**Kick-off: folding FPV camera quadcopter**

Our toy customers want a small camera quadcopter for beginners that folds into a jacket pocket and shows live video on a phone. It sells on price, so it is a cheap product. Plan for 100,000 a year.

**What it must do**
- Unfolded, stay within 200 x 180 mm. Folded, fit a box of 180 x 115 x 60 mm.
- Fold and unfold by hand without tools, and stay put in both positions.
- Weigh 87 g ready to fly.
- Hover for 6 minutes on one 3.7 V lithium cell, drawing 21 W.
- Let the user swap the battery without tools. It is charged outside the craft.
- Hold its height when the sticks are released.
- Carry propeller guards. In level flight no blade may touch a flat wall, whatever the heading.
- Let the user set the camera by hand from at least 15° above the horizon to 50° below it. It must stay where it is set.
- Show the pilot at a glance which end is the nose, also at dusk.
- Work indoors and in calm air outdoors, from 0 to 30 °C.

**What is fixed**
The phone app ties us to one video set: a 720p camera module, 8 x 8 mm, with a 7 mm lens and a flat cable 6.6 mm wide, and a Wi-Fi board of 28 x 18 mm.

**How we make things**
We are a plastics moulder with our own assembly benches. Our tool room builds moulds with two slides at most. Assembly is by hand, and nothing may wait on the bench for glue to cure.

Please report any target that you can't reach together with what it would take. Don't quietly relax it.

The designer's answer:

**Four discs into a pocket**

The folded box decides the layout, so I start there. A hover at 87 g takes 0.85 N, and small rotors pay for that in power, so I want the discs large. I take 69 mm propellers. Ideal hover power rises as the diameter falls, so 55 mm ones would need a quarter more.

The usual fold swings four arms round upright pins, which leaves all discs flat, each in its guard. Two abreast take 138 mm and the box gives 115. Staggered at one level, the four need 223 mm of length against 180. Stacking them needs arms at two heights and four separate guards. So I turn the discs on edge. Each side becomes one frame with a rail, two arms, two motor pods and two guards, and the two frames fold down like the covers of a book.

The rotors sit at x = ±52 and y = ±40. The blade tips then reach in to x = ±17.5, 4 mm outside the fuselage's flank, and the guards' bumpers end at x = ±90.

The fold axis is the next choice. The propellers' tops stand 16.8 mm above an axis at z = 8. Hung outside the flank at that height, at about x = 15.5, the folded width would be 2 x (15.5 + 16.8) = 65 mm, over the limit of 60. A higher axis would narrow that, but the pins would need brackets outside the skin. I put the axes inside the fuselage at x = ±8.2. The width becomes 50 mm, and the pods' feet stop 0.2 mm short of the middle. The price is a window through the shell for each knuckle, and belly corners rounded to 5.2 mm about the axes so that the frames can swing past.

**Holding the frames open and shut**

Thrust and landing both push the arms up, so the open stop must be solid. The knuckles lie under the top edges of their windows, and a heel on the frame rests against the flank. At full throttle two motors lift about 0.66 N at 43.8 mm, or 29 mN m, and no spring carries any of it.

Only the frame's own weight pulls it off the open stop. That is 26.5 g at no more than 43.8 mm, so 11 mN m, or 13 mN m if stronger guards and hinges bring it to 30 g. A friction hinge would depend on a tight fit that wears. I use one leaf of stainless spring steel a side, 0.8 x 2.5 mm, which presses on a cam tooth at each knuckle. It is bowed 20° and lies straight when fitted, which gives about 10 N a tooth. With a lever of 1.7 mm, two teeth hold about 35 mN m, 2.7 times even that. The teeth's flanks lie only 15° off the leaf, so they push it back and don't drag it along edgewise. The same teeth hold the frame when it is folded.

The pins are bought, 1.5 x 16 mm, headed and knurled. They press into the lower shell, and their tips stand 0.6 mm proud so that they can be pushed out again.

**Direct drive, and what it costs**

A gear pair would let each motor run faster at less current, but it adds a shaft, bearings and a wider pod at four places. For a cheap product I press the propeller straight onto the motor's 1 mm shaft. The motor is a brushed coreless type, 10 x 15 mm, the largest can that a 14 mm pod takes with air around it. It gives 0.71 mN m an ampere. Hovering should need 1.46 mN m, so 2.06 A, and the controller limits each motor to 3 A, or about 2.0 mN m after losses. The motor's own bushes carry the propeller.

The windings lose 4 x 2.06² x 0.41 = 7.0 W of the 22.4 W when cold and about 9 W when warm, and this is the main penalty. It also heats the cans. I expect some 65 K over the air, so 95 °C on a 30 °C day, and nearer 87 K if the blades drag more than I think. Frames of a heat-resistant ABS, which softens at 110 °C, would make the craft 3 g lighter and the cans 5 to 7 K cooler, but would still leave only 20 K in the first case and nothing in the second. That is too little for a seat that holds a turning propeller, so the frames are a high-heat polycarbonate, which softens at about 160 °C and leaves 43 K even then, or some 25 K if the changes to guards and hinges add 7 g. It is an eighth heavier, costs more and fills thin walls less readily. Slots over the can and in the pod's foot let the rotor's wash through.

Two propellers are mirrored so that the torques cancel. The blades are aerofoils in PP, and their tips are set at 7° so that they don't stall.

**A fuselage split at mid height**

I split the fuselage level, at z = 15.8. Left and right halves would put a seam between the two hinge lines. With a level seam, the hinges' pins, stops and springs all sit in the lower shell. Six screws from below hold the upper one.

The flight board lies in front under the power button, with the Wi-Fi board taped to the lower shell's ribs beneath it. A barometer under a foam pad senses height. The battery slides in from the tail and plugs straight onto the board.

The cell is 17 mm wide and holds 500 mAh. Its case, 19.6 mm wide, just passes between the shell's screw bosses. The case halves are welded ultrasonically, since glue would have to cure and screws would invite opening. Two side clips latch it. The plug is rated at 15 A, against 12.3 A with all motors at their limit.

The camera turns on two trunnions in the hood. A squeezed O-ring on each side gives friction at any angle, where a ratchet would give steps. Gold front propellers, a gold hood, white lights in front and red ones behind tell nose from tail.

**Moulding and mass**

At this volume all the structural plastic is moulded. Walls are mostly 0.9 to 1.0 mm and the guard's band is 1.5, for the sake of mass. The side frame is alike fore and aft, so one tool serves left and right. Only this frame and the lower shell need slides, two each, for the hinge bores. The vents in the upper shell are notches open at its rim, which need none.

**Leads and assembly**

Each arm has two motor leads and two light leads. They run in the arm's channel, pass through the forked knuckle under the pin, and end in one four-pole plug rated at 3.6 A.

Motors, lights and covers go into the frames first. The leaves spring into the lower shell, the frames are pinned on, and the Wi-Fi board is taped in. The camera goes into the hood and the hood onto its pegs, while the Wi-Fi board still lies open for the flat cable. Then come the flight board, the upper shell with its button, the propellers and the battery. For service, three screws free an arm cover. With its propeller pulled off, the motor then comes out from below, as far as its leads allow.

**Check against the brief**

- Unfolded size: met with the present guards, 180 x 163 mm. To be checked with the new ones.
- Folded size: met with the present guards, 163 x 101 x 50 mm. The new ones may add to the first two figures, so this is to be checked as well.
- Mass: missed. I add up 98 g before the leads and the changes to guards and hinges, against 87. Those changes may add another 7 g, which is a guess until the guards are drawn. Motors and cell alone are 33 g, and the walls are about as thin as they will mould. Getting to 87 g would take up to 18 g, and the leads' mass besides, out of those 33, with smaller motors, geared so that they don't overheat, and a much lighter cell, and so a still shorter flight.
- Hover power: missed. About 6.4 A at 3.5 V make 22.4 W at 98 g, and 7 g more would take 7 A, or 24.5 W. Holding 21 W would then take some 10 g out elsewhere, or geared motors. To be tested.
- Flight time: missed. 85% of 0.5 Ah lasts about 4 minutes at 6.4 A, and 3.6 at the 7 A of a 105 g craft. Six would take some 0.75 Ah at 6.4 A, but about 0.95 Ah with those 7 g and the larger cell's own 11 g on board. At that 116 g the thrust would be under 1.2 times the weight, and the motors would overheat. Gears alone fall short too: for six minutes 0.5 Ah gives 15 W, and the propellers of a 105 g craft take some 11 W at their shafts. So it takes geared motors and a larger cell together, in a wider fuselage.
- Thrust: I estimate 135 g at 3.7 V, 1.4 times the weight at 98 g and 1.3 times at 105 g. To be tested on a stand.
- Folding without tools, staying put: met by calculation. The click is to be tested.
- Battery swap without tools: met, with two clips, which are pinched with the frames folded. Open, the new guards will stand too close to them for a finger. It is charged outside the craft, on a USB charger in the box that carries the same plug in a cradle. The plug alone would also take the battery upside down, with plus and minus swapped, so the cradle is shaped to the battery's tail and takes it one way up only. The charger gives 0.5 A up to 4.2 V, and only while the cell's thermistor reads between 0 and 45 °C. Neither charger nor cradle is in the model yet, and both must be drawn before release.
- Height hold: to be tested in flight.
- Video set: the camera module and the Wi-Fi board both fit. The picture on the phone is to be tested.
- Blades and walls: missed. In level flight the guards keep the blades off a wall only in a gentle touch, by 0.5 mm at their outer diagonals. A bump that bends a guard further lets the blade touch. The blades run above the guards, so a leaning craft can touch a wall with them, and they can cut a finger or hurt an eye. The guards must be lifted to the propellers' tops, which keeps the folded width at 50 mm, and closed round each disc where the fuselage doesn't shield it, with a gap set by bump tests; the size limits leave some 8 mm outward on every side. The model below has neither these guards nor the stronger struts and hinges yet, and both hold up its release.
- Camera: met, 20° up to 60° down. The friction is to be tested.
- Nose and tail: met by colours in daylight. Dusk isn't shown: the lights shine only downward, through the arm covers, so a craft below eye level hides them. They need openings that show from the side and above. Visibility at dusk is then to be tested.
- Indoors and in calm air outdoors, 0 to 30 °C: to be tested, with the new guards fitted. The motor seats are the risk, and so are the motors themselves, whose cans may reach some 135 °C with 7 g more. If they don't last, they need gears. The cell may also cut a flight short on a 30 °C day: the controller lands the craft when it reaches 55 °C, and cell and plug lose 6.4² x 0.055 = 2.3 W. How warm it gets must be calculated, and it may need more air.
- Two slides: met. No curing glue: met but for the camera's bezel. Joints are pressed, screwed, welded, soldered or taped, but the bezel's tape isn't drawn yet, and its 0.5 mm seat must be deepened to take it.
- Cost: not costed, so a low price isn't shown. Bought parts, moulds and bench time must be priced before release.

The weakest spot is the guard. Pushed up past the open stop at one bumper, I expect its strut to yield from about 10 N, which is less than a hand can do. In ABS it would be 7 N, since the polycarbonate is some 1.4 times as strong. I expect the shell round the hinge, which is ABS, to yield from about 10 N too, and the knuckle from about 35 N. The same 10 N, 82 mm out, pulls about 130 N in the prongs if one knuckle takes it all, or 7 MPa over 18 mm². I can't accept that, since a bent guard no longer keeps the blades off people: strut, shell and knuckle must be sized for a hand's push, which has to be measured first, although a thicker strut adds mass at the worst place.

design.py (build123d, millimetres) builds the pieces and their assembly, and ends with product, the parts list, where each made piece names the folder of its shop programs. Its other words: bodies: what moves as one, the first standing still; joins: how the copies of a body hold; joints: a tree, each at 0 in the pose drawn; after: joints that move first; holds_by: the pair that keeps a setting, or hand, or load; lifted: off the floor for this move; stops: copies that meet at the end of a range; followers: pushed along until they touch; cables: drawn only; order: each copy with the way it comes from, and how far; show: about six seconds of the product at work; comes_out: pulls right out; bends: pressed aside as the other moves; limbs: a latch, tab or flap that bends as part of its piece; yearly: how many are made in a year; spec: the ratings, loads, sizes and flows of such a product; drives: what moves each axis; tools: tool points with their payload; balances: it walks, flies, swims or balances. Part 1 of 2:

FILE: design.py
"""Folding camera quadcopter. The nose points to -y, so the craft's own left is +x."""

import math
from functools import cache

from build123d import *


SIDES = (1, -1)
WALL, UPPER_WALL = 0.9, 1.0
DRAFT = 0.6
GAP = 0.15
BASED = (Align.CENTER, Align.CENTER, Align.MIN)

# Tapping screws 1.4
SCREW_D, SCREW_SHORT, SCREW_LONG, CAMERA_SCREW, BUTTON_SCREW = 1.4, 5, 8, 6, 3
PILOT_D, PILOT_DEPTH, CLEAR_D, HEAD_ROOM_D, BOSS_D = 1.1, 3.8, 1.6, 2.9, 3.0

# Rotor pattern
ROTOR_X, ROTOR_Y = 52, 40

# Fuselage
HALF, TOP, SEAM, TUBE_FULL = 13.5, 27, 15.8, 0.75
NOSE, SHELL_END, TAIL = -64, 57, 82
COWL_HALF, COWL_TOP, COWL_FULL = 18, 27.25, 0.6
COWL_EDGE = ((5, -33), (10.3, -41.2), (20, -52))
LEDGE_HALF = 18.5
VENT_Y, VENT_PITCH, VENTS, VENT_W, VENT_H = 6, 2.6, 5, 1.3, 2.6
SHELL_SCREW_X, SHELL_SCREW_YS, SHELL_SCREW_SEAT = 11.85, (-53, 1.5, 49), 10.8
GRILLE_PITCH, GRILLE_W, GRILLE_L = 3.1, 2, 14
GRILLES = ((-53.5, 2, GRILLE_L), (-17.5, 3, GRILLE_L), (-3, 8, GRILLE_L), (27, 2, 6), (49, 2, GRILLE_L))  # first slot's y, number of slots and their length

# Fold hinges: a forked knuckle in line with each arm; the belly's corners are rounded about the axes
HINGE_X, HINGE_Z, FOLD = 8.2, 8, 90
BELLY_R = 5.2
BELLY = HINGE_Z - BELLY_R
FLOOR = BELLY + WALL
DECK = 11.8
KNUCKLE_YS, KNUCKLE_R, KNUCKLE_PLAY, CHEEK_W = (33.7, 44.3), 2, 0.3, 2.1
WIRE_SLOT_W, WIRE_SLOT_TOP = 2.6, 10
PRONGS = ((KNUCKLE_YS[0], ROTOR_Y - WIRE_SLOT_W / 2), (ROTOR_Y + WIRE_SLOT_W / 2, KNUCKLE_YS[1]))
WINDOW_YS = (KNUCKLE_YS[0] - KNUCKLE_PLAY, KNUCKLE_YS[1] + KNUCKLE_PLAY)
CHEEK_YS = (WINDOW_YS[0] - CHEEK_W, WINDOW_YS[1] + CHEEK_W)
HEEL_X, BULKHEAD_TOP = 13.43, 8.4
PIN_D, PIN_LENGTH, PIN_SEAT_D, PIN_EYE_D, PIN_HEAD_D, PIN_HEAD_T = 1.5, 16, 1.5, 1.7, 2.3, 0.6
KNURL_D, KNURL_LENGTH, KNURL_TEETH = 1.7, 1.5, 10

# Detent. One leaf of round-edged flat wire a side lies behind the cam teeth of both knuckles and bears on two bridges.
# Open, each tooth's flank bears on the leaf's lower edge; folded, on its upper one. The flanks lie nearly flat to the leaf and end in a round nose,
# so that a tooth pushes the leaf back and doesn't carry it along edgewise. A frame clicks in at either end of its fold.
SPRING_T, SPRING_W, SPRING_EDGE_R, SPRING_BOW = 0.8, 2.5, 0.35, 20
SPRING_REACH, CAM_R, CAM_FLANK, CAM_CORNER_R = 3, 3.6, 15, 1.5
CAM_YS = (KNUCKLE_YS[0], PRONGS[0][1] - 1.3)
SPRING_X, SPRING_END = HINGE_X - SPRING_REACH - SPRING_T, CAM_YS[1]
BRIDGE_Y, BRIDGE_T, BRIDGE_DIP, LIP_REACH, SEAT_RIB_T = 23.7, 1.4, 9, 1.1, 1.1
SEAT_RIB_Y = BRIDGE_Y - (BRIDGE_T + SEAT_RIB_T) / 2 + 0.1

# Side frame; it parts at the height of the hinge
RIM, FRAME_TOP, FRAME_WALL = 6, 14.5, 1.0
ROOF = FRAME_TOP - FRAME_WALL
RAIL_IN, RAIL_OUT, RAIL_END = 13.8, 17.8, 60.5
ARM_HALF, ARM_TOP_HALF, ARM_CREASE = 4.2, 3.9, 11
ARM_ROOM_HALF = ARM_HALF - FRAME_WALL
FLARE_XS, FLARE_HALF = (-9.4, -5.2), 5.7  # from the rotor's axis
ARM_BOSS_X, ARM_BOSS_D, LUG_X = 40.5, 3.9, 60.2
COVER_SCREWS = ((ARM_BOSS_X - ROTOR_X, ARM_HALF), (ARM_BOSS_X - ROTOR_X, -ARM_HALF), (LUG_X - ROTOR_X, 0))
DIAMOND_XS, DIAMOND, GROOVE_W, GROOVE_DEPTH = (29.3, 40.8), 4, 0.6, 0.25
POD_AF, POD_FLAT, POD_TOP_AF, POD_TOP = 14, 8.2, 11, 18.2
PETAL_SLOT_W, PETAL_SLOT_Z, PETAL_R = 2.7, 14.7, 2.2
STRUT_W, STRUT_LOW, STRUT_HIGH, COLLAR_D, COLLAR_TOP = 2.3, 7.3, 9.9, 3.4, 13
GUARD_T, GUARD_R, GUARD_DRAFT, GUARD_LOW, GUARD_TIP_D = 1.5, 20, 2.3, 1.8, 2.2
GUARD_LINE = ((18.6, 54.2), (53, 88.6), (93, 46.8), (75.8, 15.2))
GUARD_TOP_EDGE = ((77, FRAME_TOP), (70, 13.1), (42, 12), (13, 11.2))  # y and z along the outer leg
GUARD_LOW_EDGE = ((77, GUARD_LOW), (70, 2.1), (42, 3.7), (13, 7.3))
GUARD_BEAD, ROOT_Y, ROOT_BLEND_R = 2.4, 48.5, 7
SPAN, BUMPER_Y, BUMPER_R, BUMPER_SLOPE, BUMPER_H = 180, 43.5, 16, 14, 3.6

# Arm cover and light strip
COVER_LOW, COVER_FOOT_R, COVER_SCREW_SEAT = 2.3, 5.5, 4
LEAD_SLOT_XS, LEAD_SLOT_W = (-9, -4.2), 2.8  # from the rotor's axis
OUTLET_YS, OUTLET_L, MOTOR_SEAT_R = (1.5, 4), 4, 4.1
STRIP_X, STRIP_L, STRIP_W, STRIP_Z, PCB_T = 28, 13, 5, 4.6, 0.8
STRIP_HOLE_X, STRIP_HOLE_Y, STRIP_HOLE_D, STRIP_LED_X = -5.2, 1.1, 0.6, 1.8
STRIP_RIB_XS = (STRIP_X - 3, STRIP_X + 5.4)

# Coreless motor 10 x 15, the largest that the pod takes
MOTOR_D, MOTOR_LENGTH, MOTOR_Z, MOTOR_PLAY, MOTOR_GRIP_D = 10, 15, 2.3, 0.1, 9.8
CELL_VOLTS, MOTOR_LIMIT = 3.7, 3  # the limit in amperes
SHAFT_D, SHAFT_LENGTH, SHAFT_SEAT_D = 1.0, 5, 0.95
MOTOR_TOP = MOTOR_Z + MOTOR_LENGTH

# Propeller. Stations: radius, leading edge and trailing edge (y, z), thickness
HUB_D, HUB_LOW, HUB_HIGH, HUB_TOP = 3, 17.9, 23.7, 24.8
HUB_WEB_R, HUB_WEB_T, HUB_WEB_LOW = 3.8, 0.8, 20
BLADE = ((0, (-2.5, 22.7), (2.5, 22.7), 1.1), (4, (-3.2, 23.3), (2.9, 21.3), 1.1), (9, (-3.4, 23.5), (7.3, 18.6), 1.0),
         (33, (-3.4, 22.75), (3.3, 21.9), 0.85), (34.5, (-2.4, 22.65), (2.3, 22.05), 0.8))  # tips twisted back to 7 deg so that they don't stall or overload the motors
BLADE_SECTION = ((0.04, 0.45), (0.16, 0.85), (0.36, 1), (0.64, 0.96), (0.85, 0.82))  # aerofoil with a round nose: shares of the chord and of the thickness
BLADE_EDGE, BLADE_CAMBER = 0.5, 0.03  # the trailing edge keeps a land as thick as the melt needs
CW_ANGLE, CCW_ANGLE = 133, 45

# Hood and camera
HOOD_FRONT, HOOD_HALF, HOOD_TOP, HOOD_WAIST, HOOD_BEVEL = -70, 19.2, 27.5, 11.5, 1.7
MOUTH_HALF, MOUTH_TOP, HOOD_WALL = 13.4, 22.3, 1.0
HOOK_X, HOOK_W, HOOK_LOW, HOOK_HIGH, HOOK_REACH, HOOK_SEAT = 12.1, 1.5, 16.1, 18.9, 1.6, 2.1
HOOK_Y = NOSE + HOOK_SEAT + 0.2
PEG_X, PEG_Z, PEG_D, PEG_LENGTH, PEG_SOCKET_AF = 16.2, 13.9, 1.6, 2.4, 1.52  # round pegs in hexagonal sockets
CAMERA_Y, CAMERA_Z, CAMERA_UP, CAMERA_DOWN = -66.8, 10.3, 20, 60
BARREL_R, BARREL_FRONT, BARREL_BACK, DOME_BACK = 8.8, 5, -2.8, -6.8
TRUNNION_D, JOURNAL_D, JOURNAL_END = 5.3, 3, 15.6
O_RING_CORD, O_RING_ROOM = 1, 0.8  # O-ring 3 x 1
TRUNNION_END = MOUTH_HALF - O_RING_ROOM
BEZEL_D, BEZEL_SEAT_D, BEZEL_HOLE_D, BEZEL_T, LENS_D = 15.2, 15.6, 7.6, 0.5, 7
SENSOR_W, SENSOR_BACK, SENSOR_FRONT = 8, -1, 3.5
SENSOR_PAD, SENSOR_PAD_Y, SENSOR_PINCH = (7, 3, 1.5), 2.4, 0.5
FLEX_W = 6.6  # the image sensor's tail, 21 poles at 0.3
SPOUT_W, SPOUT_T, SPOUT_END, CAMERA_SCREW_Y, CAMERA_SCREW_SEAT = FLEX_W + 2.6, 3.4, -11.2, 5.9, -4.2
BAY_HALF, BAY_END, NOSE_WALL = 9.6, -59.3, 1.05

# Power button
BUTTON_Y, BUTTON_D, BUTTON_RECESS_D, BUTTON_TOP = -31.3, 8.5, 11.4, 27.4
BUTTON_SEAT, BUTTON_LOW, BUTTON_FLANGE_D, BUTTON_TRAVEL = 24.7, 23, 11, 0.25
BUTTON_PLAY = 0.5  # above the flange, so that no stack of tolerances holds the switch down
BUTTON_EYE_Y, BUTTON_POST_LOW = 7.2, BUTTON_LOW - BUTTON_TRAVEL - 0.35  # an eye on a post keys the button and keeps it in the open shell
SWITCH_W, SWITCH_H = 5.1, 1.5

# Boards
BOARD_HALF, BOARD_FRONT, BOARD_BACK, BOARD_Z = 11, -48, -1, 15.2
BOARD_TOP = BOARD_Z + PCB_T
BOARD_NOTCH_X, BOARD_NOTCH_Y, BOARD_LEDGE_Y = 7, -6.5, -14.8
BOARD_SCREWS = [*((side * (FLEX_W + BOSS_D + 0.8) / 2, -46) for side in SIDES), (0, -8)]
SOCKET_PITCH, SOCKET_H = 1.25, 5.7
ARM_SOCKET_L, ARM_SOCKET_W = 8, 4.2  # Micro-Lock Plus, four poles
VIDEO_SOCKET_L, VIDEO_SOCKET_W, SOCKET_HOLE_D = 6.75, 3.2, 0.5  # PicoBlade, four poles
ARM_SOCKET_X, FRONT_SOCKET_Y, REAR_SOCKET_Y = 6.2, -39.6, -11
VIDEO_SOCKET = (-7, -19)
BAROMETER, FOAM_W, FOAM_T, FOAM_PINCH = (7.6, -16.2), 5, 4, 1
ANTENNA_HOLE, ANTENNA_HOLE_D = (9.7, -33.6), 0.6
VIDEO_W, VIDEO_L, VIDEO_Y, VIDEO_Z = 18, 28, -27.5, 11.9
VIDEO_TAPE, VIDEO_TAPE_Y, PAD_R = (4.4, 8, 1), -28.5, 0.8

# Leads
LEAD_D, THIN_LEAD_D, CELL_LEAD_D, ANTENNA_D, FLEX_T = 0.8, 0.45, 1.4, 0.5, 0.2  # AWG 26, 32, 20 and 30; flat cable
PLUG_TOP, ARM_LEAD_Z, LEAD_CROSSING = BOARD_TOP + SOCKET_H, 7.4, 2
FLEX_END = (0, VIDEO_Y - VIDEO_L / 2 + 0.2, VIDEO_Z + PCB_T + 0.5)

# Battery module
CELL_W, CELL_L, CELL_T, CELL_FRONT = 17, 52, 8, 8.8  # an 801750 pouch with its protection board
CELL_Y, CELL_PLAY = CELL_FRONT + CELL_L / 2, 0.5
CASE_HALF, CASE_WALL, CASE_FRONT, CASE_LOW, CASE_R = 9.8, WALL, 0, 11.9, 1.2
CELL_TAPE = (12, 16, 0.5)
CELL_Z = CASE_LOW + CASE_WALL + CELL_TAPE[2]
CELL_SWELL = 0.7
CASE_HIGH = CELL_Z + CELL_T + CELL_SWELL + CASE_WALL
CASE_VENT_Y, CASE_VENT_PITCH, CASE_VENTS, CASE_VENT_W, CASE_VENT_L = 11, 3.3, 14, 2.2, 14
CAP_GRILLE = (66, 5, 12)
CAP_FRONT, CAP_R = SHELL_END + 0.05, 3
CASE_POST_D, DIRECTOR_W, DIRECTOR_H, FLASH_T = 3.1, 0.5, 0.3, 0.2
CASE_PEGS = (*((side * 7.8, CELL_FRONT - CELL_PLAY - CASE_POST_D / 2) for side in SIDES), (0, CELL_FRONT + CELL_L + CELL_PLAY + CASE_POST_D / 2))
CLIP_ROOT, CLIP_TIP, CLIP_CATCH, CLIP_LOW, CLIP_HIGH, CLIP_ANGLE = 76, 51.8, 54.4, 12.2, 15.5, 3
CLIP_T, CLIP_BARB, CLIP_PLAY, CLIP_STOP_Y, CLIP_STOP_GAP = 1.8, 0.9, 0.25, 63, 0.75
SLIDEWAY_Y, GUIDE_YS, GUIDE_X = 55.5, (7, 14), CASE_HALF + 0.2
CONTACTS, CONTACT_PITCH, CONTACT_D, CONTACT_Z, CONTACT_W, CONTACT_TAIL_Y, CONTACT_LEAD = 3, 3, 1.5, 18, 9.4, -3.6, 0.4  # plus, thermistor, minus
BATTERY_TRAVEL = 58


# Features that the pieces share

def prism(sketch, z0, z1, draft=DRAFT, mode=Mode.ADD):
    """Extrudes a plan from z0 to z1, narrowing on its way."""
    way = Vector(0, 0, z1 - z0)
    bodies = extrude(Pos(0, 0, z0) * sketch, amount=way.length, dir=way, mode=Mode.PRIVATE).solids()
    if draft:
        bodies = [body.draft(body.faces() - body.faces().filter_by(Plane.XY), Plane((0, 0, z0), z_dir=way), draft) for body in bodies]
    add(bodies, mode=mode)


def plan(xs, ys, radius=0):
    with BuildSketch() as sketch:
        with Locations((sum(xs) / 2, sum(ys) / 2)):
            Rectangle(abs(xs[1] - xs[0]), abs(ys[1] - ys[0]))
        if radius:
            fillet(sketch.vertices(), radius)
    return sketch.sketch


def about(middle, width):
    return middle - width / 2, middle + width / 2


def mirrored(span, way):
    return tuple(way * value for value in span)


def rib(xs, ys, z0, z1, draft=DRAFT, mode=Mode.ADD, radius=0):
    """A rib or pocket with its root or mouth at z0."""
    prism(plan(xs, ys, radius), z0, z1, draft, mode)


def post(x, y, d, z0, z1, draft=DRAFT, mode=Mode.ADD):
    """A boss or bore from z0 to z1, where it is d across."""
    root = d / 2 + abs(z1 - z0) * math.tan(math.radians(draft))
    with Locations(Plane((x, y, z0), z_dir=(0, 0, z1 - z0))):
        if draft:
            Cone(root, d / 2, abs(z1 - z0), align=BASED, mode=mode)
        else:
            Cylinder(root, abs(z1 - z0), align=BASED, mode=mode)


def bore(x, y, d, z0, z1, lead=0.25, mode=Mode.SUBTRACT):
    """A cored hole with a lead-in at z0."""
    post(x, y, d, z0, z1, 0, mode)
    post(x, y, d, z0, z0 + math.copysign(lead, z1 - z0), 45, mode)


def pilot(x, y, z0, z1):
    """The hole for a tapping screw, with its mouth at z0."""
    taper = abs(z1 - z0) * math.tan(math.radians(DRAFT))
    post(x, y, PILOT_D - taper, z0, z1, mode=Mode.SUBTRACT)
    post(x, y, PILOT_D, z0, z0 + math.copysign(0.25, z1 - z0), 45, Mode.SUBTRACT)


def along_y(sketch, y0, y1, mode=Mode.ADD):
    """Extrudes a section (x, z) from y0 to y1."""
    extrude(Plane.XZ.offset(-y0) * sketch, amount=abs(y1 - y0), dir=(0, y1 - y0, 0), mode=mode)


def along_x(sketch, x0, x1, mode=Mode.ADD):
    """Extrudes a section (y, z) from x0 to x1."""
    extrude(Plane.YZ.offset(x0) * sketch, amount=abs(x1 - x0), dir=(x1 - x0, 0, 0), mode=mode)


def outline(*corners):
    with BuildSketch() as sketch:
        with BuildLine():
            Polyline(*corners, close=True)
        make_face()
    return sketch.sketch


def notch(middle, width, z0, z1, draft=DRAFT):
    """The section of a notch with its mouth at z0."""
    end = width / 2 - abs(z1 - z0) * math.tan(math.radians(draft))
    return outline((middle - width / 2, z0), (middle + width / 2, z0), (middle + end, z1), (middle - end, z1))


def arch(half, spring, top, full, foot=None, foot_half=None):
    """A round-topped section; full is 0.55 for an ellipse and 1 for nearly square. With foot, its sides go on down."""
    rise = full * (top - spring)
    shoulder = half - rise * math.tan(math.radians(1))
    with BuildSketch() as sketch:
        with BuildLine():
            for side in SIDES:
                Bezier((side * half, spring), (side * shoulder, spring + rise), (side * full * half, top), (0, top))
            feet = [] if foot is None else [(side * (foot_half or half), foot) for side in SIDES]
            Polyline((half, spring), *feet, (-half, spring))
        make_face()
    return sketch.sketch


def tube_section(inset=0):
    return arch(HALF - inset, SEAM, TOP - inset, TUBE_FULL, SEAM - 1 if inset else None)


def belly_section(inset=0):
    top, radius = SEAM + (1 if inset else 0), BELLY_R - inset
    with BuildSketch() as sketch:
        with BuildLine():
            Polyline((0, top), (HALF - inset, top), (HINGE_X + radius, HINGE_Z))
            CenterArc((HINGE_X, HINGE_Z), radius, 0, -90)
            Line((HINGE_X, HINGE_Z - radius), (0, HINGE_Z - radius))
            mirror(about=Plane.YZ)
        make_face()
    return sketch.sketch


def cowl_plan(inset=0):
    """The cowl flares from the button's recess out over the rails."""
    start, _, end = COWL_EDGE
    with BuildSketch() as sketch:
        with BuildLine():
            Line((0, start[1]), start)
            ThreePointArc(*COWL_EDGE)
            Polyline(end, (end[0] + 4, end[1] - 4), (end[0] + 4, HOOD_FRONT), (0, HOOD_FRONT))
            mirror(about=Plane.YZ)
        make_face()
        if inset:
            offset(amount=-inset, kind=Kind.INTERSECTION)
    return sketch.sketch


def octagon(across):
    with BuildSketch() as sketch:
        Rectangle(across, across)
        chamfer(sketch.vertices(), across * (1 - POD_FLAT / POD_AF) / 2)
    return sketch.sketch


def pod_plan(inset=0):
    """The pod with the blend where its arm flares into it."""
    with BuildSketch() as sketch:
        add(octagon(POD_AF - 2 * inset))
        add(outline(*((x, side * (half - inset)) for side in SIDES for x, half in zip(FLARE_XS[::side], (ARM_TOP_HALF, FLARE_HALF)[::side]))))
    return sketch.sketch


def spout_face(tilt, face, y):
    """The height at y of the upper (1) or lower (-1) face of the camera's spout, with the lens tilted down by tilt."""
    angle = math.radians(tilt)
    return CAMERA_Z + (y - CAMERA_Y) * math.tan(angle) + face * SPOUT_T / 2 / math.cos(angle)


# Fuselage

@cache
def upper_body(inset=0):
    """Tube and cowl as one solid, inset from their skin."""
    with BuildPart() as body:
        along_y(arch(COWL_HALF - inset, SEAM, COWL_TOP - inset, COWL_FULL, SEAM - 1 if inset else None), NOSE - 1, BUTTON_Y)
        prism(cowl_plan(inset), SEAM - 2, TOP + 1, 1, Mode.INTERSECT)
        along_y(tube_section(inset), NOSE - 1, SHELL_END + 1)
        rib(about(0, 60), (NOSE + (NOSE_WALL if inset == UPPER_WALL else inset), SHELL_END + (2 if inset else 0)), SEAM - 1, TOP + 1, mode=Mode.INTERSECT)
    return body.part


@cache
def upper_notches():
    """Vents, the camera's bay and the slots for the hood's hooks: all open at the rim."""
    with BuildPart() as notches:
        wall_back = NOSE + NOSE_WALL + 0.05
        along_y(notch(0, 2 * BAY_HALF, SEAM - 1, spout_face(CAMERA_DOWN, 1, wall_back)), NOSE - 0.5, NOSE + 2)
        for side in SIDES:
            along_y(notch(side * (HOOK_X + HOOK_W / 2), HOOK_W + 3 * GAP, SEAM - 1, HOOK_HIGH + 2 * GAP), NOSE - 0.5, HOOK_Y)
            for k in range(VENTS):
                along_x(notch(VENT_Y + k * VENT_PITCH, VENT_W, SEAM - 1, SEAM + VENT_H), side * (HALF - 2), side * (HALF + 0.5))
    return notches.part


def make_upper_shell():
    with BuildPart() as inside:
        for side in SIDES:
            for y in SHELL_SCREW_YS:
                post(side * SHELL_SCREW_X, y, BOSS_D + 0.2, TOP, SEAM)
            rib((side * (SHELL_SCREW_X + 1), side * COWL_HALF), about(SHELL_SCREW_YS[0], 1.3), TOP, SEAM + 1)
            rib((side * (BAY_HALF + 0.05), side * (HOOK_X - 0.25)), (NOSE + 0.6, NOSE + HOOK_SEAT + 0.05), TOP, SEAM)  # seat for a hook
            rib(about(side * (CASE_HALF - 1.8), 1.05), (CASE_FRONT, SHELL_END), TOP, CASE_HIGH + 0.25)  # holds the battery down on its slideway
        post(0, BUTTON_Y, BUTTON_RECESS_D + 1.8, TOP, BUTTON_SEAT)
        post(0, BUTTON_Y + BUTTON_EYE_Y, BOSS_D, TOP, BUTTON_POST_LOW)
        for w, l in ((FOAM_W - 1, 1.4), (1.4, FOAM_W - 1)):  # cross that pinches the barometer's pad
            rib(about(BAROMETER[0], w), about(BAROMETER[1], l), TOP, BOARD_TOP + FOAM_T - FOAM_PINCH)
        add(upper_body(WALL / 2), mode=Mode.INTERSECT)
    with BuildPart() as shell:
        add(upper_body())
        add(upper_body(UPPER_WALL), mode=Mode.SUBTRACT)
        add(inside.part)
        add(upper_notches(), mode=Mode.SUBTRACT)
        post(0, BUTTON_Y, BUTTON_RECESS_D, TOP + 1, BUTTON_SEAT + 1.2, 3, Mode.SUBTRACT)
        bore(0, BUTTON_Y, BUTTON_D + 0.4, BUTTON_SEAT, TOP, 0.3)
        for side in SIDES:
            for y in SHELL_SCREW_YS:
                pilot(side * SHELL_SCREW_X, y, SEAM, SEAM + PILOT_DEPTH)
        pilot(0, BUTTON_Y + BUTTON_EYE_Y, BUTTON_POST_LOW, BUTTON_POST_LOW + BUTTON_SCREW + 0.6)
    return shell.part


def grille(y, slots, length, mode=Mode.ADD):
    for k in range(slots):
        rib(about(0, length), about(y + k * GRILLE_PITCH, GRILLE_W), BELLY - 1, FLOOR + 0.1, 2, mode, 0.7)


@cache
def belly_windows():
    """Windows for the knuckles and the leads, whose edges are stops of the fold, holes under the bridges' lips, and air grilles."""
    with BuildPart() as windows:
        for row in GRILLES:
            grille(*row)
        for side in SIDES:
            for end in SIDES:
                along_x(notch(end * sum(WINDOW_YS) / 2, WINDOW_YS[1] - WINDOW_YS[0] + 0.1, BELLY - 1, HINGE_Z + KNUCKLE_R), side * (HINGE_X - KNUCKLE_R), side * (HALF + 0.5))
                rib(mirrored((SPRING_X - 0.06, SPRING_X + LIP_REACH + 0.3), side), about(end * BRIDGE_Y, BRIDGE_T + 0.3), BELLY - 1, HINGE_Z + SPRING_W / 2 + 0.1)
    return windows.part


def battery_guide(side, ys):
    """The plan of a rib beside the battery, with a lead-in toward the tail."""
    front, back = sorted(ys)
    return outline(*((side * x, y) for x, y in ((HALF, front), (GUIDE_X, front), (GUIDE_X, front + 0.6), (GUIDE_X + 0.7, back), (HALF, back))))


def make_lower_shell():
    root = FLOOR - WALL / 2
    video_rest = VIDEO_Z - VIDEO_TAPE[2]
    with BuildPart() as inside:
        for end in SIDES:
            for side in SIDES:  # hinge cheeks with a lintel, their buttresses behind the frame's heel, and a gusset behind the folded stop
                rib(mirrored((HINGE_X - 1.8, HALF), side), mirrored(CHEEK_YS, end), root, DECK)
                rib(mirrored((5, HALF - 2), side), mirrored((WINDOW_YS[0] + 0.05, WINDOW_YS[1] - 0.05), end), DECK, HINGE_Z + KNUCKLE_R - 0.5, 0, Mode.SUBTRACT)
                rib(mirrored((HALF - 1.95, HALF), side), mirrored((WINDOW_YS[0] - 0.5, WINDOW_YS[1] + 0.5), end), DECK, FRAME_TOP)
                for ys in ((CHEEK_YS[0] + 0.1, WINDOW_YS[0]), (WINDOW_YS[1], CHEEK_YS[1] - 0.1)):
                    prism(battery_guide(side, mirrored(ys, end)), DECK, BOARD_Z)
                rib(mirrored((SPRING_X - 1, HINGE_X), side), mirrored((CHEEK_YS[0] + 0.1, WINDOW_YS[0] - 0.1), end), root, HINGE_Z - SPRING_W / 2 - 0.4)
                rib(mirrored((SPRING_X - 1.2, SPRING_X + 1.2), side), mirrored((SPRING_END + 0.25, PRONGS[0][1]), end), root, HINGE_Z + 0.5)  # the detent leaf's end stop
                rib(mirrored((BOARD_HALF + 0.25, HALF), side), about(end * SEAT_RIB_Y, SEAT_RIB_T + 0.1), root, SEAM)
            rib(about(0, 2 * HINGE_X), mirrored((WINDOW_YS[1] + 0.3, WINDOW_YS[1] + 1.4), end), root, BULKHEAD_TOP)  # a bulkhead and a thicker floor tie the left hinge to the right
            rib(about(0, 2 * HINGE_X - 0.2), mirrored((WINDOW_YS[0] - 0.6, WINDOW_YS[1] + 0.6), end), root, FLOOR + 0.6)
            # the detent leaves stand on a cross rib and bear on a bridge, whose lips hold them down
            rib(about(0, 2 * HALF), about(end * SEAT_RIB_Y, SEAT_RIB_T), root, HINGE_Z - SPRING_W / 2)
            rib(about(0, 2 * (SPRING_X + LIP_REACH)), about(end * BRIDGE_Y, BRIDGE_T + 0.08), root, video_rest)
            along_y(notch(0, 2 * SPRING_X - 3.6, video_rest + 0.1, BRIDGE_DIP, 10), *about(end * BRIDGE_Y, 2 * BRIDGE_T), Mode.SUBTRACT)
        for side in SIDES:
            for y in SHELL_SCREW_YS:  # screw wells, whose bosses guide the battery
                rib((side * (SHELL_SCREW_X - 2.45), side * (HALF + 3)), about(y, 4.9), root, DECK, radius=2.3)
                post(side * SHELL_SCREW_X, y, BOSS_D + 0.6, DECK, SEAM)
            rib(mirrored((GUIDE_X + 0.9, HALF), side), (CHEEK_YS[1] - 0.5, SHELL_SCREW_YS[-1]), root, BOARD_Z - 0.2)
            for y in GUIDE_YS:  # cradles that centre the battery's nose before its contacts meet
                rib(mirrored((CASE_HALF - 2, HALF), side), about(y, 1.2), root, DECK)
                prism(battery_guide(side, about(y, 1.05)), DECK, SEAM)
            rib(about(side * 1.6, 1.05), (VIDEO_TAPE_Y - VIDEO_TAPE[1] / 2, -BRIDGE_Y), root, video_rest)
            rib(mirrored((VIDEO_W / 2 + 0.25, HALF), side), about(-SEAT_RIB_Y, SEAT_RIB_T - 0.06), root, VIDEO_Z + PCB_T)  # ribs that locate the video board
            rib(mirrored((VIDEO_W / 2 + 0.25, HALF), side), about(BOARD_LEDGE_Y, 1.1), root, VIDEO_Z + PCB_T)
            rib(mirrored((BOARD_HALF - 0.8, HALF), side), about(BOARD_LEDGE_Y, 0.9), VIDEO_Z + PCB_T, BOARD_Z, 0)
        rib(about(0, 4), about(SLIDEWAY_Y, 1.1), root, DECK)
        for x, y in BOARD_SCREWS:
            post(x, y, BOSS_D - 0.1, root, BOARD_Z)
        along_y(belly_section(WALL / 2), NOSE, SHELL_END, Mode.INTERSECT)
    with BuildPart() as ledge:
        prism(cowl_plan(-0.5), SEAM, SEAM - WALL, 0)
        rib(about(0, 2 * LEDGE_HALF), (NOSE, BUTTON_Y - 10), SEAM, SEAM - WALL, 0, Mode.INTERSECT)
        for side in SIDES:  # ears behind the hood's legs
            along_x(outline((NOSE, SEAM), (NOSE + 1.2, SEAM), (NOSE + 1, HINGE_Z), (NOSE, HINGE_Z)), side * (HALF - 0.5), side * (LEDGE_HALF - 1))
        along_y(outline((-LEDGE_HALF - 0.1, SEAM), (LEDGE_HALF + 0.1, SEAM), (LEDGE_HALF, SEAM - WALL), (JOURNAL_END + 0.6, HINGE_Z), (-JOURNAL_END - 0.6, HINGE_Z), (-LEDGE_HALF, SEAM - WALL)), NOSE, BUTTON_Y, Mode.INTERSECT)
    with BuildPart() as shell:
        along_y(belly_section(), NOSE, SHELL_END)
        add(ledge.part)
        along_y(belly_section(WALL), NOSE - 1, SHELL_END + 1, Mode.SUBTRACT)
        add(inside.part)
        rib(about(0, 2 * BAY_HALF), (NOSE - 1, BAY_END), BELLY - 1, HINGE_Z - 1, 0, Mode.SUBTRACT)
        heel = (CAMERA * Pos(0, -SPOUT_T / 2, SPOUT_END)).position  # the camera's stop at full up
        rib(about(0, SPOUT_W), about(heel.Y, 1.2), root, heel.Z - 0.03)
        add(belly_windows(), mode=Mode.SUBTRACT)
        for side in SIDES:
            rib((side * (MOUTH_HALF + 0.2), side * JOURNAL_END), (CAMERA_Y + JOURNAL_D / 2 + 0.1, NOSE + 0.5), *about(CAMERA_Z, JOURNAL_D), 0)  # journal keeper
            rib((side * (HALF - 2), side * (HALF + 1)), (CLIP_TIP + 0.1, CLIP_CATCH + CLIP_PLAY + 0.03), SEAM + 1, CLIP_LOW - 0.3, DRAFT, Mode.SUBTRACT)  # window for the barb
            with Locations(Plane((side * PEG_X, NOSE, PEG_Z), z_dir=(0, -1, 0))):  # pegs for the hood
                Cylinder(PEG_D / 2, PEG_LENGTH - 0.3, align=BASED)
                with Locations((0, 0, PEG_LENGTH - 0.3)):
                    Cone(PEG_D / 2, PEG_D / 2 - 0.25, 0.3, align=BASED)
            for y in (SEAT_RIB_Y, -SEAT_RIB_Y):  # pilots for the upper shell
                along_y(outline((side * (HALF - 2.2), SEAM), (side * (HALF - UPPER_WALL - 0.05), SEAM), (side * (HALF - 1.3), SEAM + 1.2), (side * (HALF - 2.1), SEAM + 1.2)), *about(y, 0.8))
            for y in SHELL_SCREW_YS:
                rib((side * (SHELL_SCREW_X - 1.55), side * (HALF + 3)), about(y, 3.1), BELLY - 1, SHELL_SCREW_SEAT, mode=Mode.SUBTRACT, radius=1.5)
                post(side * SHELL_SCREW_X, y, CLEAR_D - 0.05, SEAM, SHELL_SCREW_SEAT, mode=Mode.SUBTRACT)
            for end in SIDES:
                with Locations(Plane((side * HINGE_X, end * CHEEK_YS[1], HINGE_Z), z_dir=(0, -end, 0))):
                    Cylinder(PIN_SEAT_D / 2, CHEEK_YS[1] - CHEEK_YS[0], align=BASED, mode=Mode.SUBTRACT)
                    Cone(PIN_SEAT_D / 2 + 0.25, PIN_SEAT_D / 2, 0.35, align=BASED, mode=Mode.SUBTRACT)
        for x, y in BOARD_SCREWS:
            pilot(x, y, BOARD_Z, BOARD_Z - SCREW_SHORT)
    return shell.part


def hood_section(inset=0):
    with BuildSketch() as sketch:
        add(arch(HOOD_HALF - inset, HOOD_WAIST, HOOD_TOP - inset, 0.67, min(inset, HOOD_WALL) / 2, HOOD_HALF - inset - 0.2))
        fillet(sketch.vertices().group_by(Axis.Y)[0], 3.4 - inset)
    return sketch.sketch


def mouth_section(grow=0):
    return arch(MOUTH_HALF + grow, HOOD_WAIST + 2, MOUTH_TOP + grow, 0.85, -1)


@cache
def journal_seats():
    """Slots for the camera's journals, open to the back."""
    radius = JOURNAL_D / 2 + 0.1
    with BuildSketch() as slot:
        with Locations((CAMERA_Y, CAMERA_Z)):
            Circle(radius)
        add(outline(*((y, CAMERA_Z + side * half) for side in SIDES for y, half in ((CAMERA_Y, radius), (NOSE + 1, radius + 0.06))[::side])))
    with BuildPart() as seats:
        for side in SIDES:
            along_x(slot.sketch, side * (MOUTH_HALF - 1), side * (HOOD_HALF - 1.8))
    return seats.part


def make_hood():
    def at(y, sketch):
        return Plane.XZ.offset(-y) * sketch

    bevel = HOOD_FRONT + 2.4
    with BuildPart() as channel:
        loft([at(NOSE + 1, hood_section(HOOD_WALL)), at(bevel + 0.4, hood_section(HOOD_WALL + 0.15)), at(HOOD_FRONT + HOOD_WALL, hood_section(HOOD_WALL + 1.3))], ruled=True)
        loft([at(NOSE + 2, mouth_section(HOOD_WALL - 0.1)), at(HOOD_FRONT, mouth_section(HOOD_WALL + 0.1))], mode=Mode.SUBTRACT)
        loft([at(y, plan(about(0, 50), (-1, foot))) for y, foot in ((NOSE + 2, 1.6), (HOOD_FRONT, 1.75))], mode=Mode.SUBTRACT)
        loft([at(y, plan(about(0, 50), (CAMERA_Z - JOURNAL_D / 2 - more, PEG_Z + PEG_D / 2 + more))) for y, more in ((NOSE + 2, 1), (HOOD_FRONT, 1.15))], mode=Mode.SUBTRACT)
    with BuildPart() as hood:
        loft([at(NOSE, hood_section()), at(bevel, hood_section(0.12)), at(HOOD_FRONT, hood_section(HOOD_BEVEL))], ruled=True)
        loft([at(NOSE + 0.5, mouth_section(-0.04)), at(HOOD_FRONT + 0.5, mouth_section(0.03))], mode=Mode.SUBTRACT)
        loft([at(HOOD_FRONT + 0.5, mouth_section(0.03)), at(HOOD_FRONT - 0.1, mouth_section(0.5))], mode=Mode.SUBTRACT)
        add(channel.part, mode=Mode.SUBTRACT)
        add(journal_seats(), mode=Mode.SUBTRACT)
        for side in SIDES:
            with BuildSketch() as web:
                with BuildLine():
                    foot, tip = (side * (MOUTH_HALF + 0.3), 0.3), (side * (BAY_HALF + 0.6), 4.8)
                    ThreePointArc(foot, (side * (MOUTH_HALF - 0.9), 3.2), tip)
                    Polyline(tip, (tip[0], 6.4), (foot[0], 6.4), foot)
                make_face()
            along_y(web.sketch, NOSE - WALL, NOSE)
            with BuildSketch(Plane.XZ.offset(-NOSE)), Locations((side * PEG_X, PEG_Z)):  # socket for the lower shell's peg
                RegularPolygon(PEG_SOCKET_AF / 2, 6, major_radius=False)
            extrude(amount=NOSE - HOOD_FRONT - 1.4, mode=Mode.SUBTRACT)
            # hook behind the upper shell's front wall
            loft([at(y, plan((side * (HOOK_X + taper), side * (HOOK_X + HOOK_W + taper)), (HOOK_LOW - taper, HOOK_HIGH + taper))) for y, taper in ((NOSE - 1.5, 0.06), (HOOK_Y + HOOK_W, 0))])
            rib((side * (HOOK_X - HOOK_REACH), side * (HOOK_X + 0.1)), (HOOK_Y, HOOK_Y + HOOK_W), HOOK_LOW, HOOK_HIGH, 0)
    return hood.part


def make_button():
    with BuildPart() as button:
        post(0, 0, BUTTON_D - 0.15, BUTTON_SEAT - BUTTON_PLAY, BUTTON_TOP, 1)
        fillet(button.edges().sort_by(Axis.Z)[-1], 0.4)
        post(0, 0, BUTTON_FLANGE_D, BUTTON_SEAT - BUTTON_PLAY, BUTTON_LOW, 0)
        post(0, BUTTON_EYE_Y, BOSS_D + 2.4, BUTTON_SEAT - BUTTON_PLAY, BUTTON_LOW, 0)
        post(0, BUTTON_EYE_Y, BOSS_D + 0.5, BUTTON_SEAT, BUTTON_LOW, 0, Mode.SUBTRACT)
        post(0, 0, BUTTON_D - 2.5, BUTTON_LOW, BUTTON_TOP - 1.4, 1, Mode.SUBTRACT)
        post(0, 0, 1.8, BUTTON_TOP - 1.4, BOARD_TOP + SWITCH_H)
        with BuildSketch(Plane.XY.offset(BUTTON_TOP)):
            SlotArc(Edge.make_circle(2.5, start_angle=125, end_angle=55), GROOVE_W)
            with Locations((0, 1.9)):
                SlotOverall(2.8, GROOVE_W, rotation=90)
        extrude(amount=-GROOVE_DEPTH, mode=Mode.SUBTRACT)
    return button.part


def make_detent_spring():  # as fitted
    with BuildPart() as spring:
        along_y(plan(about(0, SPRING_T), about(0, SPRING_W), SPRING_EDGE_R), -SPRING_END, SPRING_END)
    return spring.part


# Side frame

@cache
def guard():
    """The band round one propeller; it thins from its crown to its free tip."""
    with BuildSketch() as band:
        with BuildLine():
            FilletPolyline(*GUARD_LINE, radius=GUARD_R)
            offset(amount=GUARD_T / 2, side=Side.BOTH)
        make_face()
    with BuildPart() as part:
        prism(band.sketch, HINGE_Z, FRAME_TOP)
        prism(band.sketch, HINGE_Z, GUARD_LOW, GUARD_DRAFT)
        for edge, beyond in ((GUARD_TOP_EDGE, TOP), (GUARD_LOW_EDGE, 0)):
            with BuildSketch() as taper:
                with BuildLine():
                    ThreePointArc(*edge[1:])
                    Polyline(edge[-1], (edge[-1][0], beyond), (edge[0][0], beyond), *edge[:2])
                make_face()
            along_x(taper.sketch, ROTOR_X, SPAN, Mode.SUBTRACT)
    with BuildSketch() as enclosed:
        with BuildLine():
            FilletPolyline(*GUARD_LINE, radius=GUARD_R)
            Line(GUARD_LINE[-1], GUARD_LINE[0])
        make_face()
    with BuildPart() as bumper:
        for side in SIDES:
            post(SPAN / 2 - BUMPER_R, BUMPER_Y, 2 * (BUMPER_R - BUMPER_H * math.tan(math.radians(BUMPER_SLOPE))), HINGE_Z, HINGE_Z + side * BUMPER_H, BUMPER_SLOPE)
        prism(enclosed.sketch, 0, TOP, 0, Mode.SUBTRACT)
    with BuildSketch() as bead:
        add(enclosed.sketch)
        add(offset(enclosed.sketch, amount=-GUARD_BEAD, mode=Mode.PRIVATE), mode=Mode.SUBTRACT)
        add(outline((ROTOR_X, ROTOR_Y + 26), (ROTOR_X + 16, ROTOR_Y + 44), (SPAN, ROTOR_Y + 44), (SPAN, 32), (ROTOR_X + 28, 22), (ROTOR_X + 26, 34)), mode=Mode.INTERSECT)
    with BuildPart() as whole:
        add(part.part)
        add(bumper.part)
        prism(bead.sketch, HINGE_Z, HINGE_Z + FRAME_WALL, 0)
        for z in (GUARD_TOP_EDGE[-1][1] + 0.1, GUARD_LOW_EDGE[-1][1] - 0.3):  # the tip is rounded off
            post(*GUARD_LINE[-1], GUARD_TIP_D - 2 * abs(z - HINGE_Z) * math.tan(math.radians(DRAFT)), HINGE_Z, z)
    return whole.part


@cache
def pod_vents():
    """The cross slot that leaves four round-tipped petals over the motor and lets the rotor's wash in."""
    with BuildSketch() as cross:
        for turn in (0, 90):
            Rectangle(POD_AF + 0.8, PETAL_SLOT_W, rotation=turn)
        fillet(cross.vertices().sort_by_distance((0, 0, 0))[:4], PETAL_R)
    with BuildPart() as vents:
        prism(Pos(ROTOR_X, ROTOR_Y) * cross.sketch, POD_TOP + 0.2, PETAL_SLOT_Z, 3)
    return vents.part


def strut_section(middle):
    half = STRUT_W / 2
    return outline((middle - half + 0.3, STRUT_LOW), (middle + half - 0.3, STRUT_LOW), (middle + half, HINGE_Z), (middle + half - 0.1, STRUT_HIGH - 0.4),
                   (middle + half - 0.45, STRUT_HIGH), (middle - half + 0.45, STRUT_HIGH), (middle - half + 0.1, STRUT_HIGH - 0.4), (middle - half, HINGE_Z))


def arm_grooves():
    """Two diamonds joined by a bar."""
    (near, far), bar, reach = DIAMOND_XS, 1.5, ARM_TOP_HALF - 0.7
    with BuildSketch() as grooves:
        for side in SIDES:
            def at(x, y):
                return x, ROTOR_Y + side * y
            for corners in ((at(near - DIAMOND + 1, 1), at(near - DIAMOND + reach, reach)), (at(far + DIAMOND - 1, 1), at(far + DIAMOND - reach, reach)),
                            (at(near + DIAMOND - reach, reach), at(near + DIAMOND - bar, bar), at(far - DIAMOND + bar, bar), at(far - DIAMOND + reach, reach))):
                for a, b in zip(corners, corners[1:]):
                    SlotCenterPoint(((a[0] + b[0]) / 2, (a[1] + b[1]) / 2), b, GROOVE_W)
    return grooves.sketch


def make_side_frame():
    """Rail, two arms, two pods, two guards; alike fore and aft, so it serves both sides."""
    pod = Pos(ROTOR_X, ROTOR_Y)
    crook, diagonal = Vector(RAIL_END - GUARD_LINE[0][1] + GUARD_LINE[0][0], RAIL_END), Vector(1, 1)  # where the guard's line leaves the rail's end
    corner = crook - Vector(0.6 * GUARD_T, 0)
    with BuildSketch() as root:
        add(outline((RAIL_OUT, ROOT_Y), (RAIL_IN, ROOT_Y), (RAIL_IN, RAIL_END), corner, corner + diagonal * 2.5, crook + diagonal * 2, crook - diagonal * 4, (RAIL_OUT + 1.4, ROOT_Y + 3.5)))
        fillet(root.vertices().sort_by_distance(corner)[0], ROOT_BLEND_R)
    with BuildPart() as half:
        for z in (FRAME_TOP, RIM):
            rib((RAIL_IN, RAIL_OUT), (-1, ROOT_Y + 1), HINGE_Z, z)
            rib((RAIL_OUT - 0.5, RAIL_OUT + 0.9), (ROTOR_Y - ARM_HALF - 1.5, ROTOR_Y - ARM_HALF + 0.6), HINGE_Z, z)
            prism(pod * pod_plan(), HINGE_Z, z)
        for z in (FRAME_TOP, GUARD_LOW):
            prism(root.sketch, HINGE_Z, z)
        add(guard())
        arm = [(ARM_HALF - 0.03, RIM), (ARM_HALF, HINGE_Z), (ARM_HALF - 0.05, ARM_CREASE), (ARM_TOP_HALF, FRAME_TOP)]
        along_x(outline(*((ROTOR_Y + y, z) for y, z in arm), *((ROTOR_Y - y, z) for y, z in arm[::-1])), RAIL_OUT - 1, ROTOR_X)
        shoulder = POD_AF - 2 * (FRAME_TOP - HINGE_Z) * math.tan(math.radians(DRAFT))
        loft([Pos(0, 0, FRAME_TOP) * pod * octagon(shoulder - 0.3), Pos(0, 0, POD_TOP) * pod * octagon(POD_TOP_AF)])
        along_x(strut_section(ROTOR_Y), LUG_X, SPAN / 2 - 2.8)
        along_y(strut_section(ROTOR_X), ROTOR_Y, GUARD_LINE[1][1] - GUARD_R * (math.sqrt(2) - 1))
        for x, y in COVER_SCREWS:
            post(ROTOR_X + x, ROTOR_Y + y, ARM_BOSS_D - 0.1, HINGE_Z, RIM)
            post(ROTOR_X + x, ROTOR_Y + y, ARM_BOSS_D - 0.1, HINGE_Z, HINGE_Z + 2)
            post(ROTOR_X + x, ROTOR_Y + y, 1.7, HINGE_Z + 2, HINGE_Z + 3.4, 35)
        collar = (ROTOR_X, ROTOR_Y + POD_AF / 2 - 0.5)  # a drop-shaped collar where the long strut leaves the pod
        post(*collar, COLLAR_D, HINGE_Z + 0.3, STRUT_LOW - 0.4, 0)
        post(*collar, COLLAR_D, HINGE_Z + 0.3, STRUT_HIGH + 0.3, 0)
        post(*collar, 0.6, STRUT_HIGH + 0.3, COLLAR_TOP, math.degrees(math.atan2(COLLAR_D / 2 - 0.3, COLLAR_TOP - STRUT_HIGH - 0.3)))
        along_y(outline((ROTOR_X + FLARE_XS[0] + 0.6, FRAME_TOP), (ROTOR_X - POD_AF / 2 + 1.4, FRAME_TOP), (ROTOR_X - POD_AF / 2 + 1.4, FRAME_TOP + 1.2)), *about(ROTOR_Y, POD_FLAT - 1))  # the arm's top rises to the pod
        # Open, the heel lies on the fuselage's flank, so that the prongs are pulled rather than bent. Each knuckle bears some 35 N at its bumper, where the guard's strut gives way at 10 N
        rib((HEEL_X, RAIL_IN + 0.5), CHEEK_YS, HINGE_Z, FRAME_TOP)
        along_y(cam_section(), *CAM_YS)
        for prong in PRONGS:
            along_y(knuckle_section(), *prong)
            with Locations(Plane((HINGE_X, prong[1], HINGE_Z), z_dir=(0, -1, 0))):
                Cylinder(PIN_EYE_D / 2, prong[1] - prong[0], align=BASED, mode=Mode.SUBTRACT)
        with Locations(Plane((HINGE_X, KNUCKLE_YS[1], HINGE_Z), z_dir=(0, -1, 0))):
            Cone(PIN_EYE_D / 2 + 0.25, PIN_EYE_D / 2, 0.3, align=BASED, mode=Mode.SUBTRACT)
        add(frame_rooms(), mode=Mode.SUBTRACT)
        for x in STRIP_RIB_XS:  # they stiffen the arm and hold the light strip down
            rib(about(x, 1.1), about(ROTOR_Y, 2 * ARM_ROOM_HALF + 1), ROOF + 0.3, RIM)
            rib(about(x, 0.9), about(ROTOR_Y, STRIP_W), RIM, STRIP_Z + PCB_T, 0)
            along_x(notch(ROTOR_Y, WIRE_SLOT_W, STRIP_Z, WIRE_SLOT_TOP), *about(x, 2), Mode.SUBTRACT)
        add(pod_vents(), mode=Mode.SUBTRACT)
        prism(arm_grooves(), FRAME_TOP + 1, FRAME_TOP - GROOVE_DEPTH, 0, Mode.SUBTRACT)
        for x, y in COVER_SCREWS:
            pilot(ROTOR_X + x, ROTOR_Y + y, RIM, RIM + PILOT_DEPTH)
        split(bisect_by=Plane.XZ, keep=Keep.BOTTOM)
        mirror(about=Plane.XZ)
    return half.part


def knuckle_section():
    """Hub and neck."""
    with BuildSketch() as section:
        with Locations((HINGE_X, HINGE_Z)):
            Circle(KNUCKLE_R)
        add(plan((HINGE_X, RAIL_IN + 0.5), about(HINGE_Z, 2 * KNUCKLE_R)))
    return section.sketch


def cam_section():
    """The cam's tooth points down and inboard, and its upper flank touches the detent leaf's lower edge."""
    flank = math.radians(CAM_FLANK)
    normal, along = Vector(-math.cos(flank), math.sin(flank)), Vector(-math.sin(flank), -math.cos(flank))
    offset = Vector(-SPRING_REACH - SPRING_EDGE_R, SPRING_EDGE_R - SPRING_W / 2).dot(normal) - SPRING_EDGE_R
    foot, corner = normal * offset, normal * offset + along * math.sqrt(CAM_R ** 2 - offset ** 2)
    with BuildSketch() as tooth:
        with BuildLine():
            ThreePointArc(corner, Vector(-1, -1).normalized() * CAM_R, (corner.Y, corner.X))
            Polyline((corner.Y, corner.X), (foot.Y, foot.X), (KNUCKLE_R / 2, KNUCKLE_R / 2), foot, corner)
        make_face()
        fillet(tooth.vertices().sort_by_distance((0, 0, 0))[-2:], CAM_CORNER_R)
    return Pos(HINGE_X, HINGE_Z) * tooth.sketch

@cache
def frame_rooms():
    """What is cored out of the frame from below."""
    inner, outer, pod = RAIL_IN + FRAME_WALL, RAIL_OUT - FRAME_WALL, Pos(ROTOR_X, ROTOR_Y)
    with BuildPart() as rooms:
        rib((inner, outer), (-2, KNUCKLE_YS[0] + 0.6), RIM - 0.5, ROOF)
        prism(outline((inner + 0.05, ROOT_Y + 1.05), (outer + 0.2, ROOT_Y + 1.05), (outer + 1.3, ROOT_Y + 4), (RAIL_OUT + 2.2, RAIL_END - 3.4), (RAIL_OUT + 4.6, RAIL_END - 1.05), (inner + 0.05, RAIL_END - 1.05)), GUARD_LOW - 0.5, ROOF)
        rib((inner, outer), (ROTOR_Y + ARM_HALF + 0.4, ROOT_Y - 0.1), RIM - 0.5, ROOF)
        channel = ((inner, WIRE_SLOT_W / 2 + 0.7), (RAIL_OUT + 2, ARM_ROOM_HALF), (ROTOR_X, ARM_ROOM_HALF))  # its walls thicken toward the prongs
        prism(outline(*((x, ROTOR_Y + side * half) for side in SIDES for x, half in channel[::side])), RIM - 0.5, ROOF, 1.4)
        along_x(Pos(ROTOR_Y, 0) * arch(WIRE_SLOT_W / 2 - 0.1, HINGE_Z, WIRE_SLOT_TOP - 1, 0.55, RIM - 0.5, WIRE_SLOT_W / 2 - 0.05), HEEL_X - 0.5, inner + 1)
        prism(pod * octagon(POD_AF - 2 * FRAME_WALL), RIM - 0.5, ROOF)
        post(ROTOR_X, ROTOR_Y, MOTOR_D + 0.2, ROOF, MOTOR_TOP, 12.5)
        for x, y in COVER_SCREWS:
            post(ROTOR_X + x, ROTOR_Y + y, BOSS_D - 0.1, FRAME_TOP, RIM - 0.5, mode=Mode.SUBTRACT)
        with BuildSketch() as grips:  # four ribs guide the motor's can
            with Locations((ROTOR_X, ROTOR_Y)), PolarLocations(POD_AF / 2, 4, 45):
                Rectangle(POD_AF - MOTOR_D + 1, 1.2)
        prism(grips.sketch, MOTOR_TOP + 0.5, RIM + 1, mode=Mode.SUBTRACT)
        bore(ROTOR_X, ROTOR_Y, MOTOR_D + 0.1, RIM + 1, MOTOR_TOP, 0.5, Mode.ADD)
        with BuildSketch() as crests:  # their crush crests grip it
            with Locations((ROTOR_X, ROTOR_Y)), PolarLocations(0, 4, 45):
                add(outline((MOTOR_GRIP_D / 2, 0), (MOTOR_D / 2 + 0.2, -0.42), (MOTOR_D / 2 + 0.2, 0.42)))
        prism(crests.sketch, MOTOR_TOP + 0.5, RIM + 1.6, 0, Mode.SUBTRACT)
        post(ROTOR_X, ROTOR_Y, MOTOR_GRIP_D - 0.04, RIM + 1.55, RIM + 2.4, 10)
    return rooms.part


@cache
def cover_room():
    """The cover's inside. Four pads stand under the rim of the motor's can and leave its end cap and leads free."""
    floor = COVER_LOW + WALL
    with BuildPart() as room:
        prism(octagon(POD_AF - 2 * WALL - 0.05), RIM, WALL)
        post(0, 0, 2 * (COVER_FOOT_R - WALL * math.tan(math.radians(30))), RIM, WALL, 30, Mode.INTERSECT)
        rib((RAIL_IN + 0.1 - ROTOR_X + WALL, 0), about(0, 2 * ARM_ROOM_HALF), RIM, floor)
        for x, y in COVER_SCREWS:
            post(x, y, ARM_BOSS_D + 0.6, 0, RIM, mode=Mode.SUBTRACT)
        with BuildSketch() as pads:
            with PolarLocations(MOTOR_SEAT_R + 1.5, 4, 45):
                Rectangle(3, 1.2)
        prism(pads.sketch, 0, MOTOR_Z - MOTOR_PLAY, 0, Mode.SUBTRACT)
    return room.part


def make_arm_cover():
    """Closes the arm from below and stands under the motor. Its origin is on the rotor's axis."""
    inboard, floor, strip = RAIL_IN + 0.1 - ROTOR_X, COVER_LOW + WALL, STRIP_X - ROTOR_X
    with BuildPart() as cover:
        prism(pod_plan(0.025), RIM, 0)
        post(0, 0, 2 * COVER_FOOT_R, RIM, 0, 30, Mode.INTERSECT)
        rib((inboard, 0), about(0, 2 * ARM_HALF - 0.06), RIM, COVER_LOW)
        for x, y in COVER_SCREWS:
            post(x, y, ARM_BOSS_D - 0.1, RIM, COVER_SCREW_SEAT)
        add(cover_room(), mode=Mode.SUBTRACT)
        for end in SIDES:  # ledges for the light strip; their ends rise into the arm as pilots
            face = strip + end * (STRIP_L / 2 + 0.25)
            for side in SIDES:
                rib((face - end * 1.2, face + end * 1.1), (side * 1.7, side * (ARM_ROOM_HALF + 0.3)), floor, STRIP_Z, 0)
                rib((face, face + end * 1.1), (side * 1.7, side * (ARM_ROOM_HALF - 0.2)), STRIP_Z, RIM + 1, 1)
        rib(about(strip + STRIP_LED_X, 3.4), about(0, 2.6), COVER_LOW, floor, 5, Mode.SUBTRACT, 0.8)
        # The rotor's wash enters between the petals, passes the can and leaves by the foot; the leads turn up in the third slot
        for side in SIDES:
            rib(about(0, OUTLET_L), mirrored(OUTLET_YS, side), 0, WALL, 5, Mode.SUBTRACT, 0.8)
        rib(LEAD_SLOT_XS, about(0, LEAD_SLOT_W), 0, floor, 2, Mode.SUBTRACT, 0.6)
        for x, y in COVER_SCREWS:
            post(x, y, HEAD_ROOM_D, 0, COVER_SCREW_SEAT, mode=Mode.SUBTRACT)
            bore(x, y, CLEAR_D, COVER_SCREW_SEAT, RIM, 0.15)
    return cover.part


def blade_line(station, hand, share, lift=0.0):
    """A point on the blade's mean line, at that share of the chord, lifted by lift."""
    radius, lead, trail, _ = station
    chord = trail[0] - lead[0]
    return Vector(radius, hand * (lead[0] + share * chord), lead[1] + share * (trail[1] - lead[1]) + 4 * BLADE_CAMBER * chord * share * (1 - share) + lift)


def propeller(hand):
    """Clockwise from above for hand 1."""
    def section(station):
        depths = [(share, part * station[3]) for share, part in BLADE_SECTION] + [(1, BLADE_EDGE)]
        top, under = ([blade_line(station, hand, share, face * depth / 2) for share, depth in depths] for face in SIDES)
        steps = [math.sqrt(share) for share, _ in depths]
        skin = Edge.make_spline([*top[::-1], blade_line(station, hand, 0), *under], parameters=[*(-step for step in steps[::-1]), 0, *steps])
        return Face(Wire([skin, Edge.make_line(under[-1], top[-1])]))

    with BuildPart() as prop:
        blade = loft([section(station) for station in BLADE], ruled=True)
        add(blade.rotate(Axis.Z, 180))
        with BuildSketch(Plane.XZ):
            with BuildLine():
                Polyline((0, HUB_TOP), (0, HUB_LOW), (HUB_D / 2 - 0.08, HUB_LOW), (HUB_D / 2, BLADE[0][2][1]), (HUB_D / 2 - 0.03, HUB_HIGH))
                TangentArc((0, HUB_TOP), (HUB_D / 2 - 0.03, HUB_HIGH), tangent=(1, 0))
            make_face()
        revolve()
        root = BLADE[0][1][1]  # webs blend the hub into the blades
        along_y(outline((-HUB_WEB_R, root - 0.3), (HUB_WEB_R, root - 0.3), (HUB_D / 2 - 0.4, HUB_WEB_LOW), (0.4 - HUB_D / 2, HUB_WEB_LOW)), *about(0, HUB_WEB_T))
        bore(0, 0, SHAFT_SEAT_D, HUB_LOW, MOTOR_TOP + SHAFT_LENGTH, 0.3)
    return prop.part


def make_propeller_cw():
    return propeller(1)


def make_propeller_ccw():  # two propellers are mirrored so that the rotors' torques cancel
    return propeller(-1)
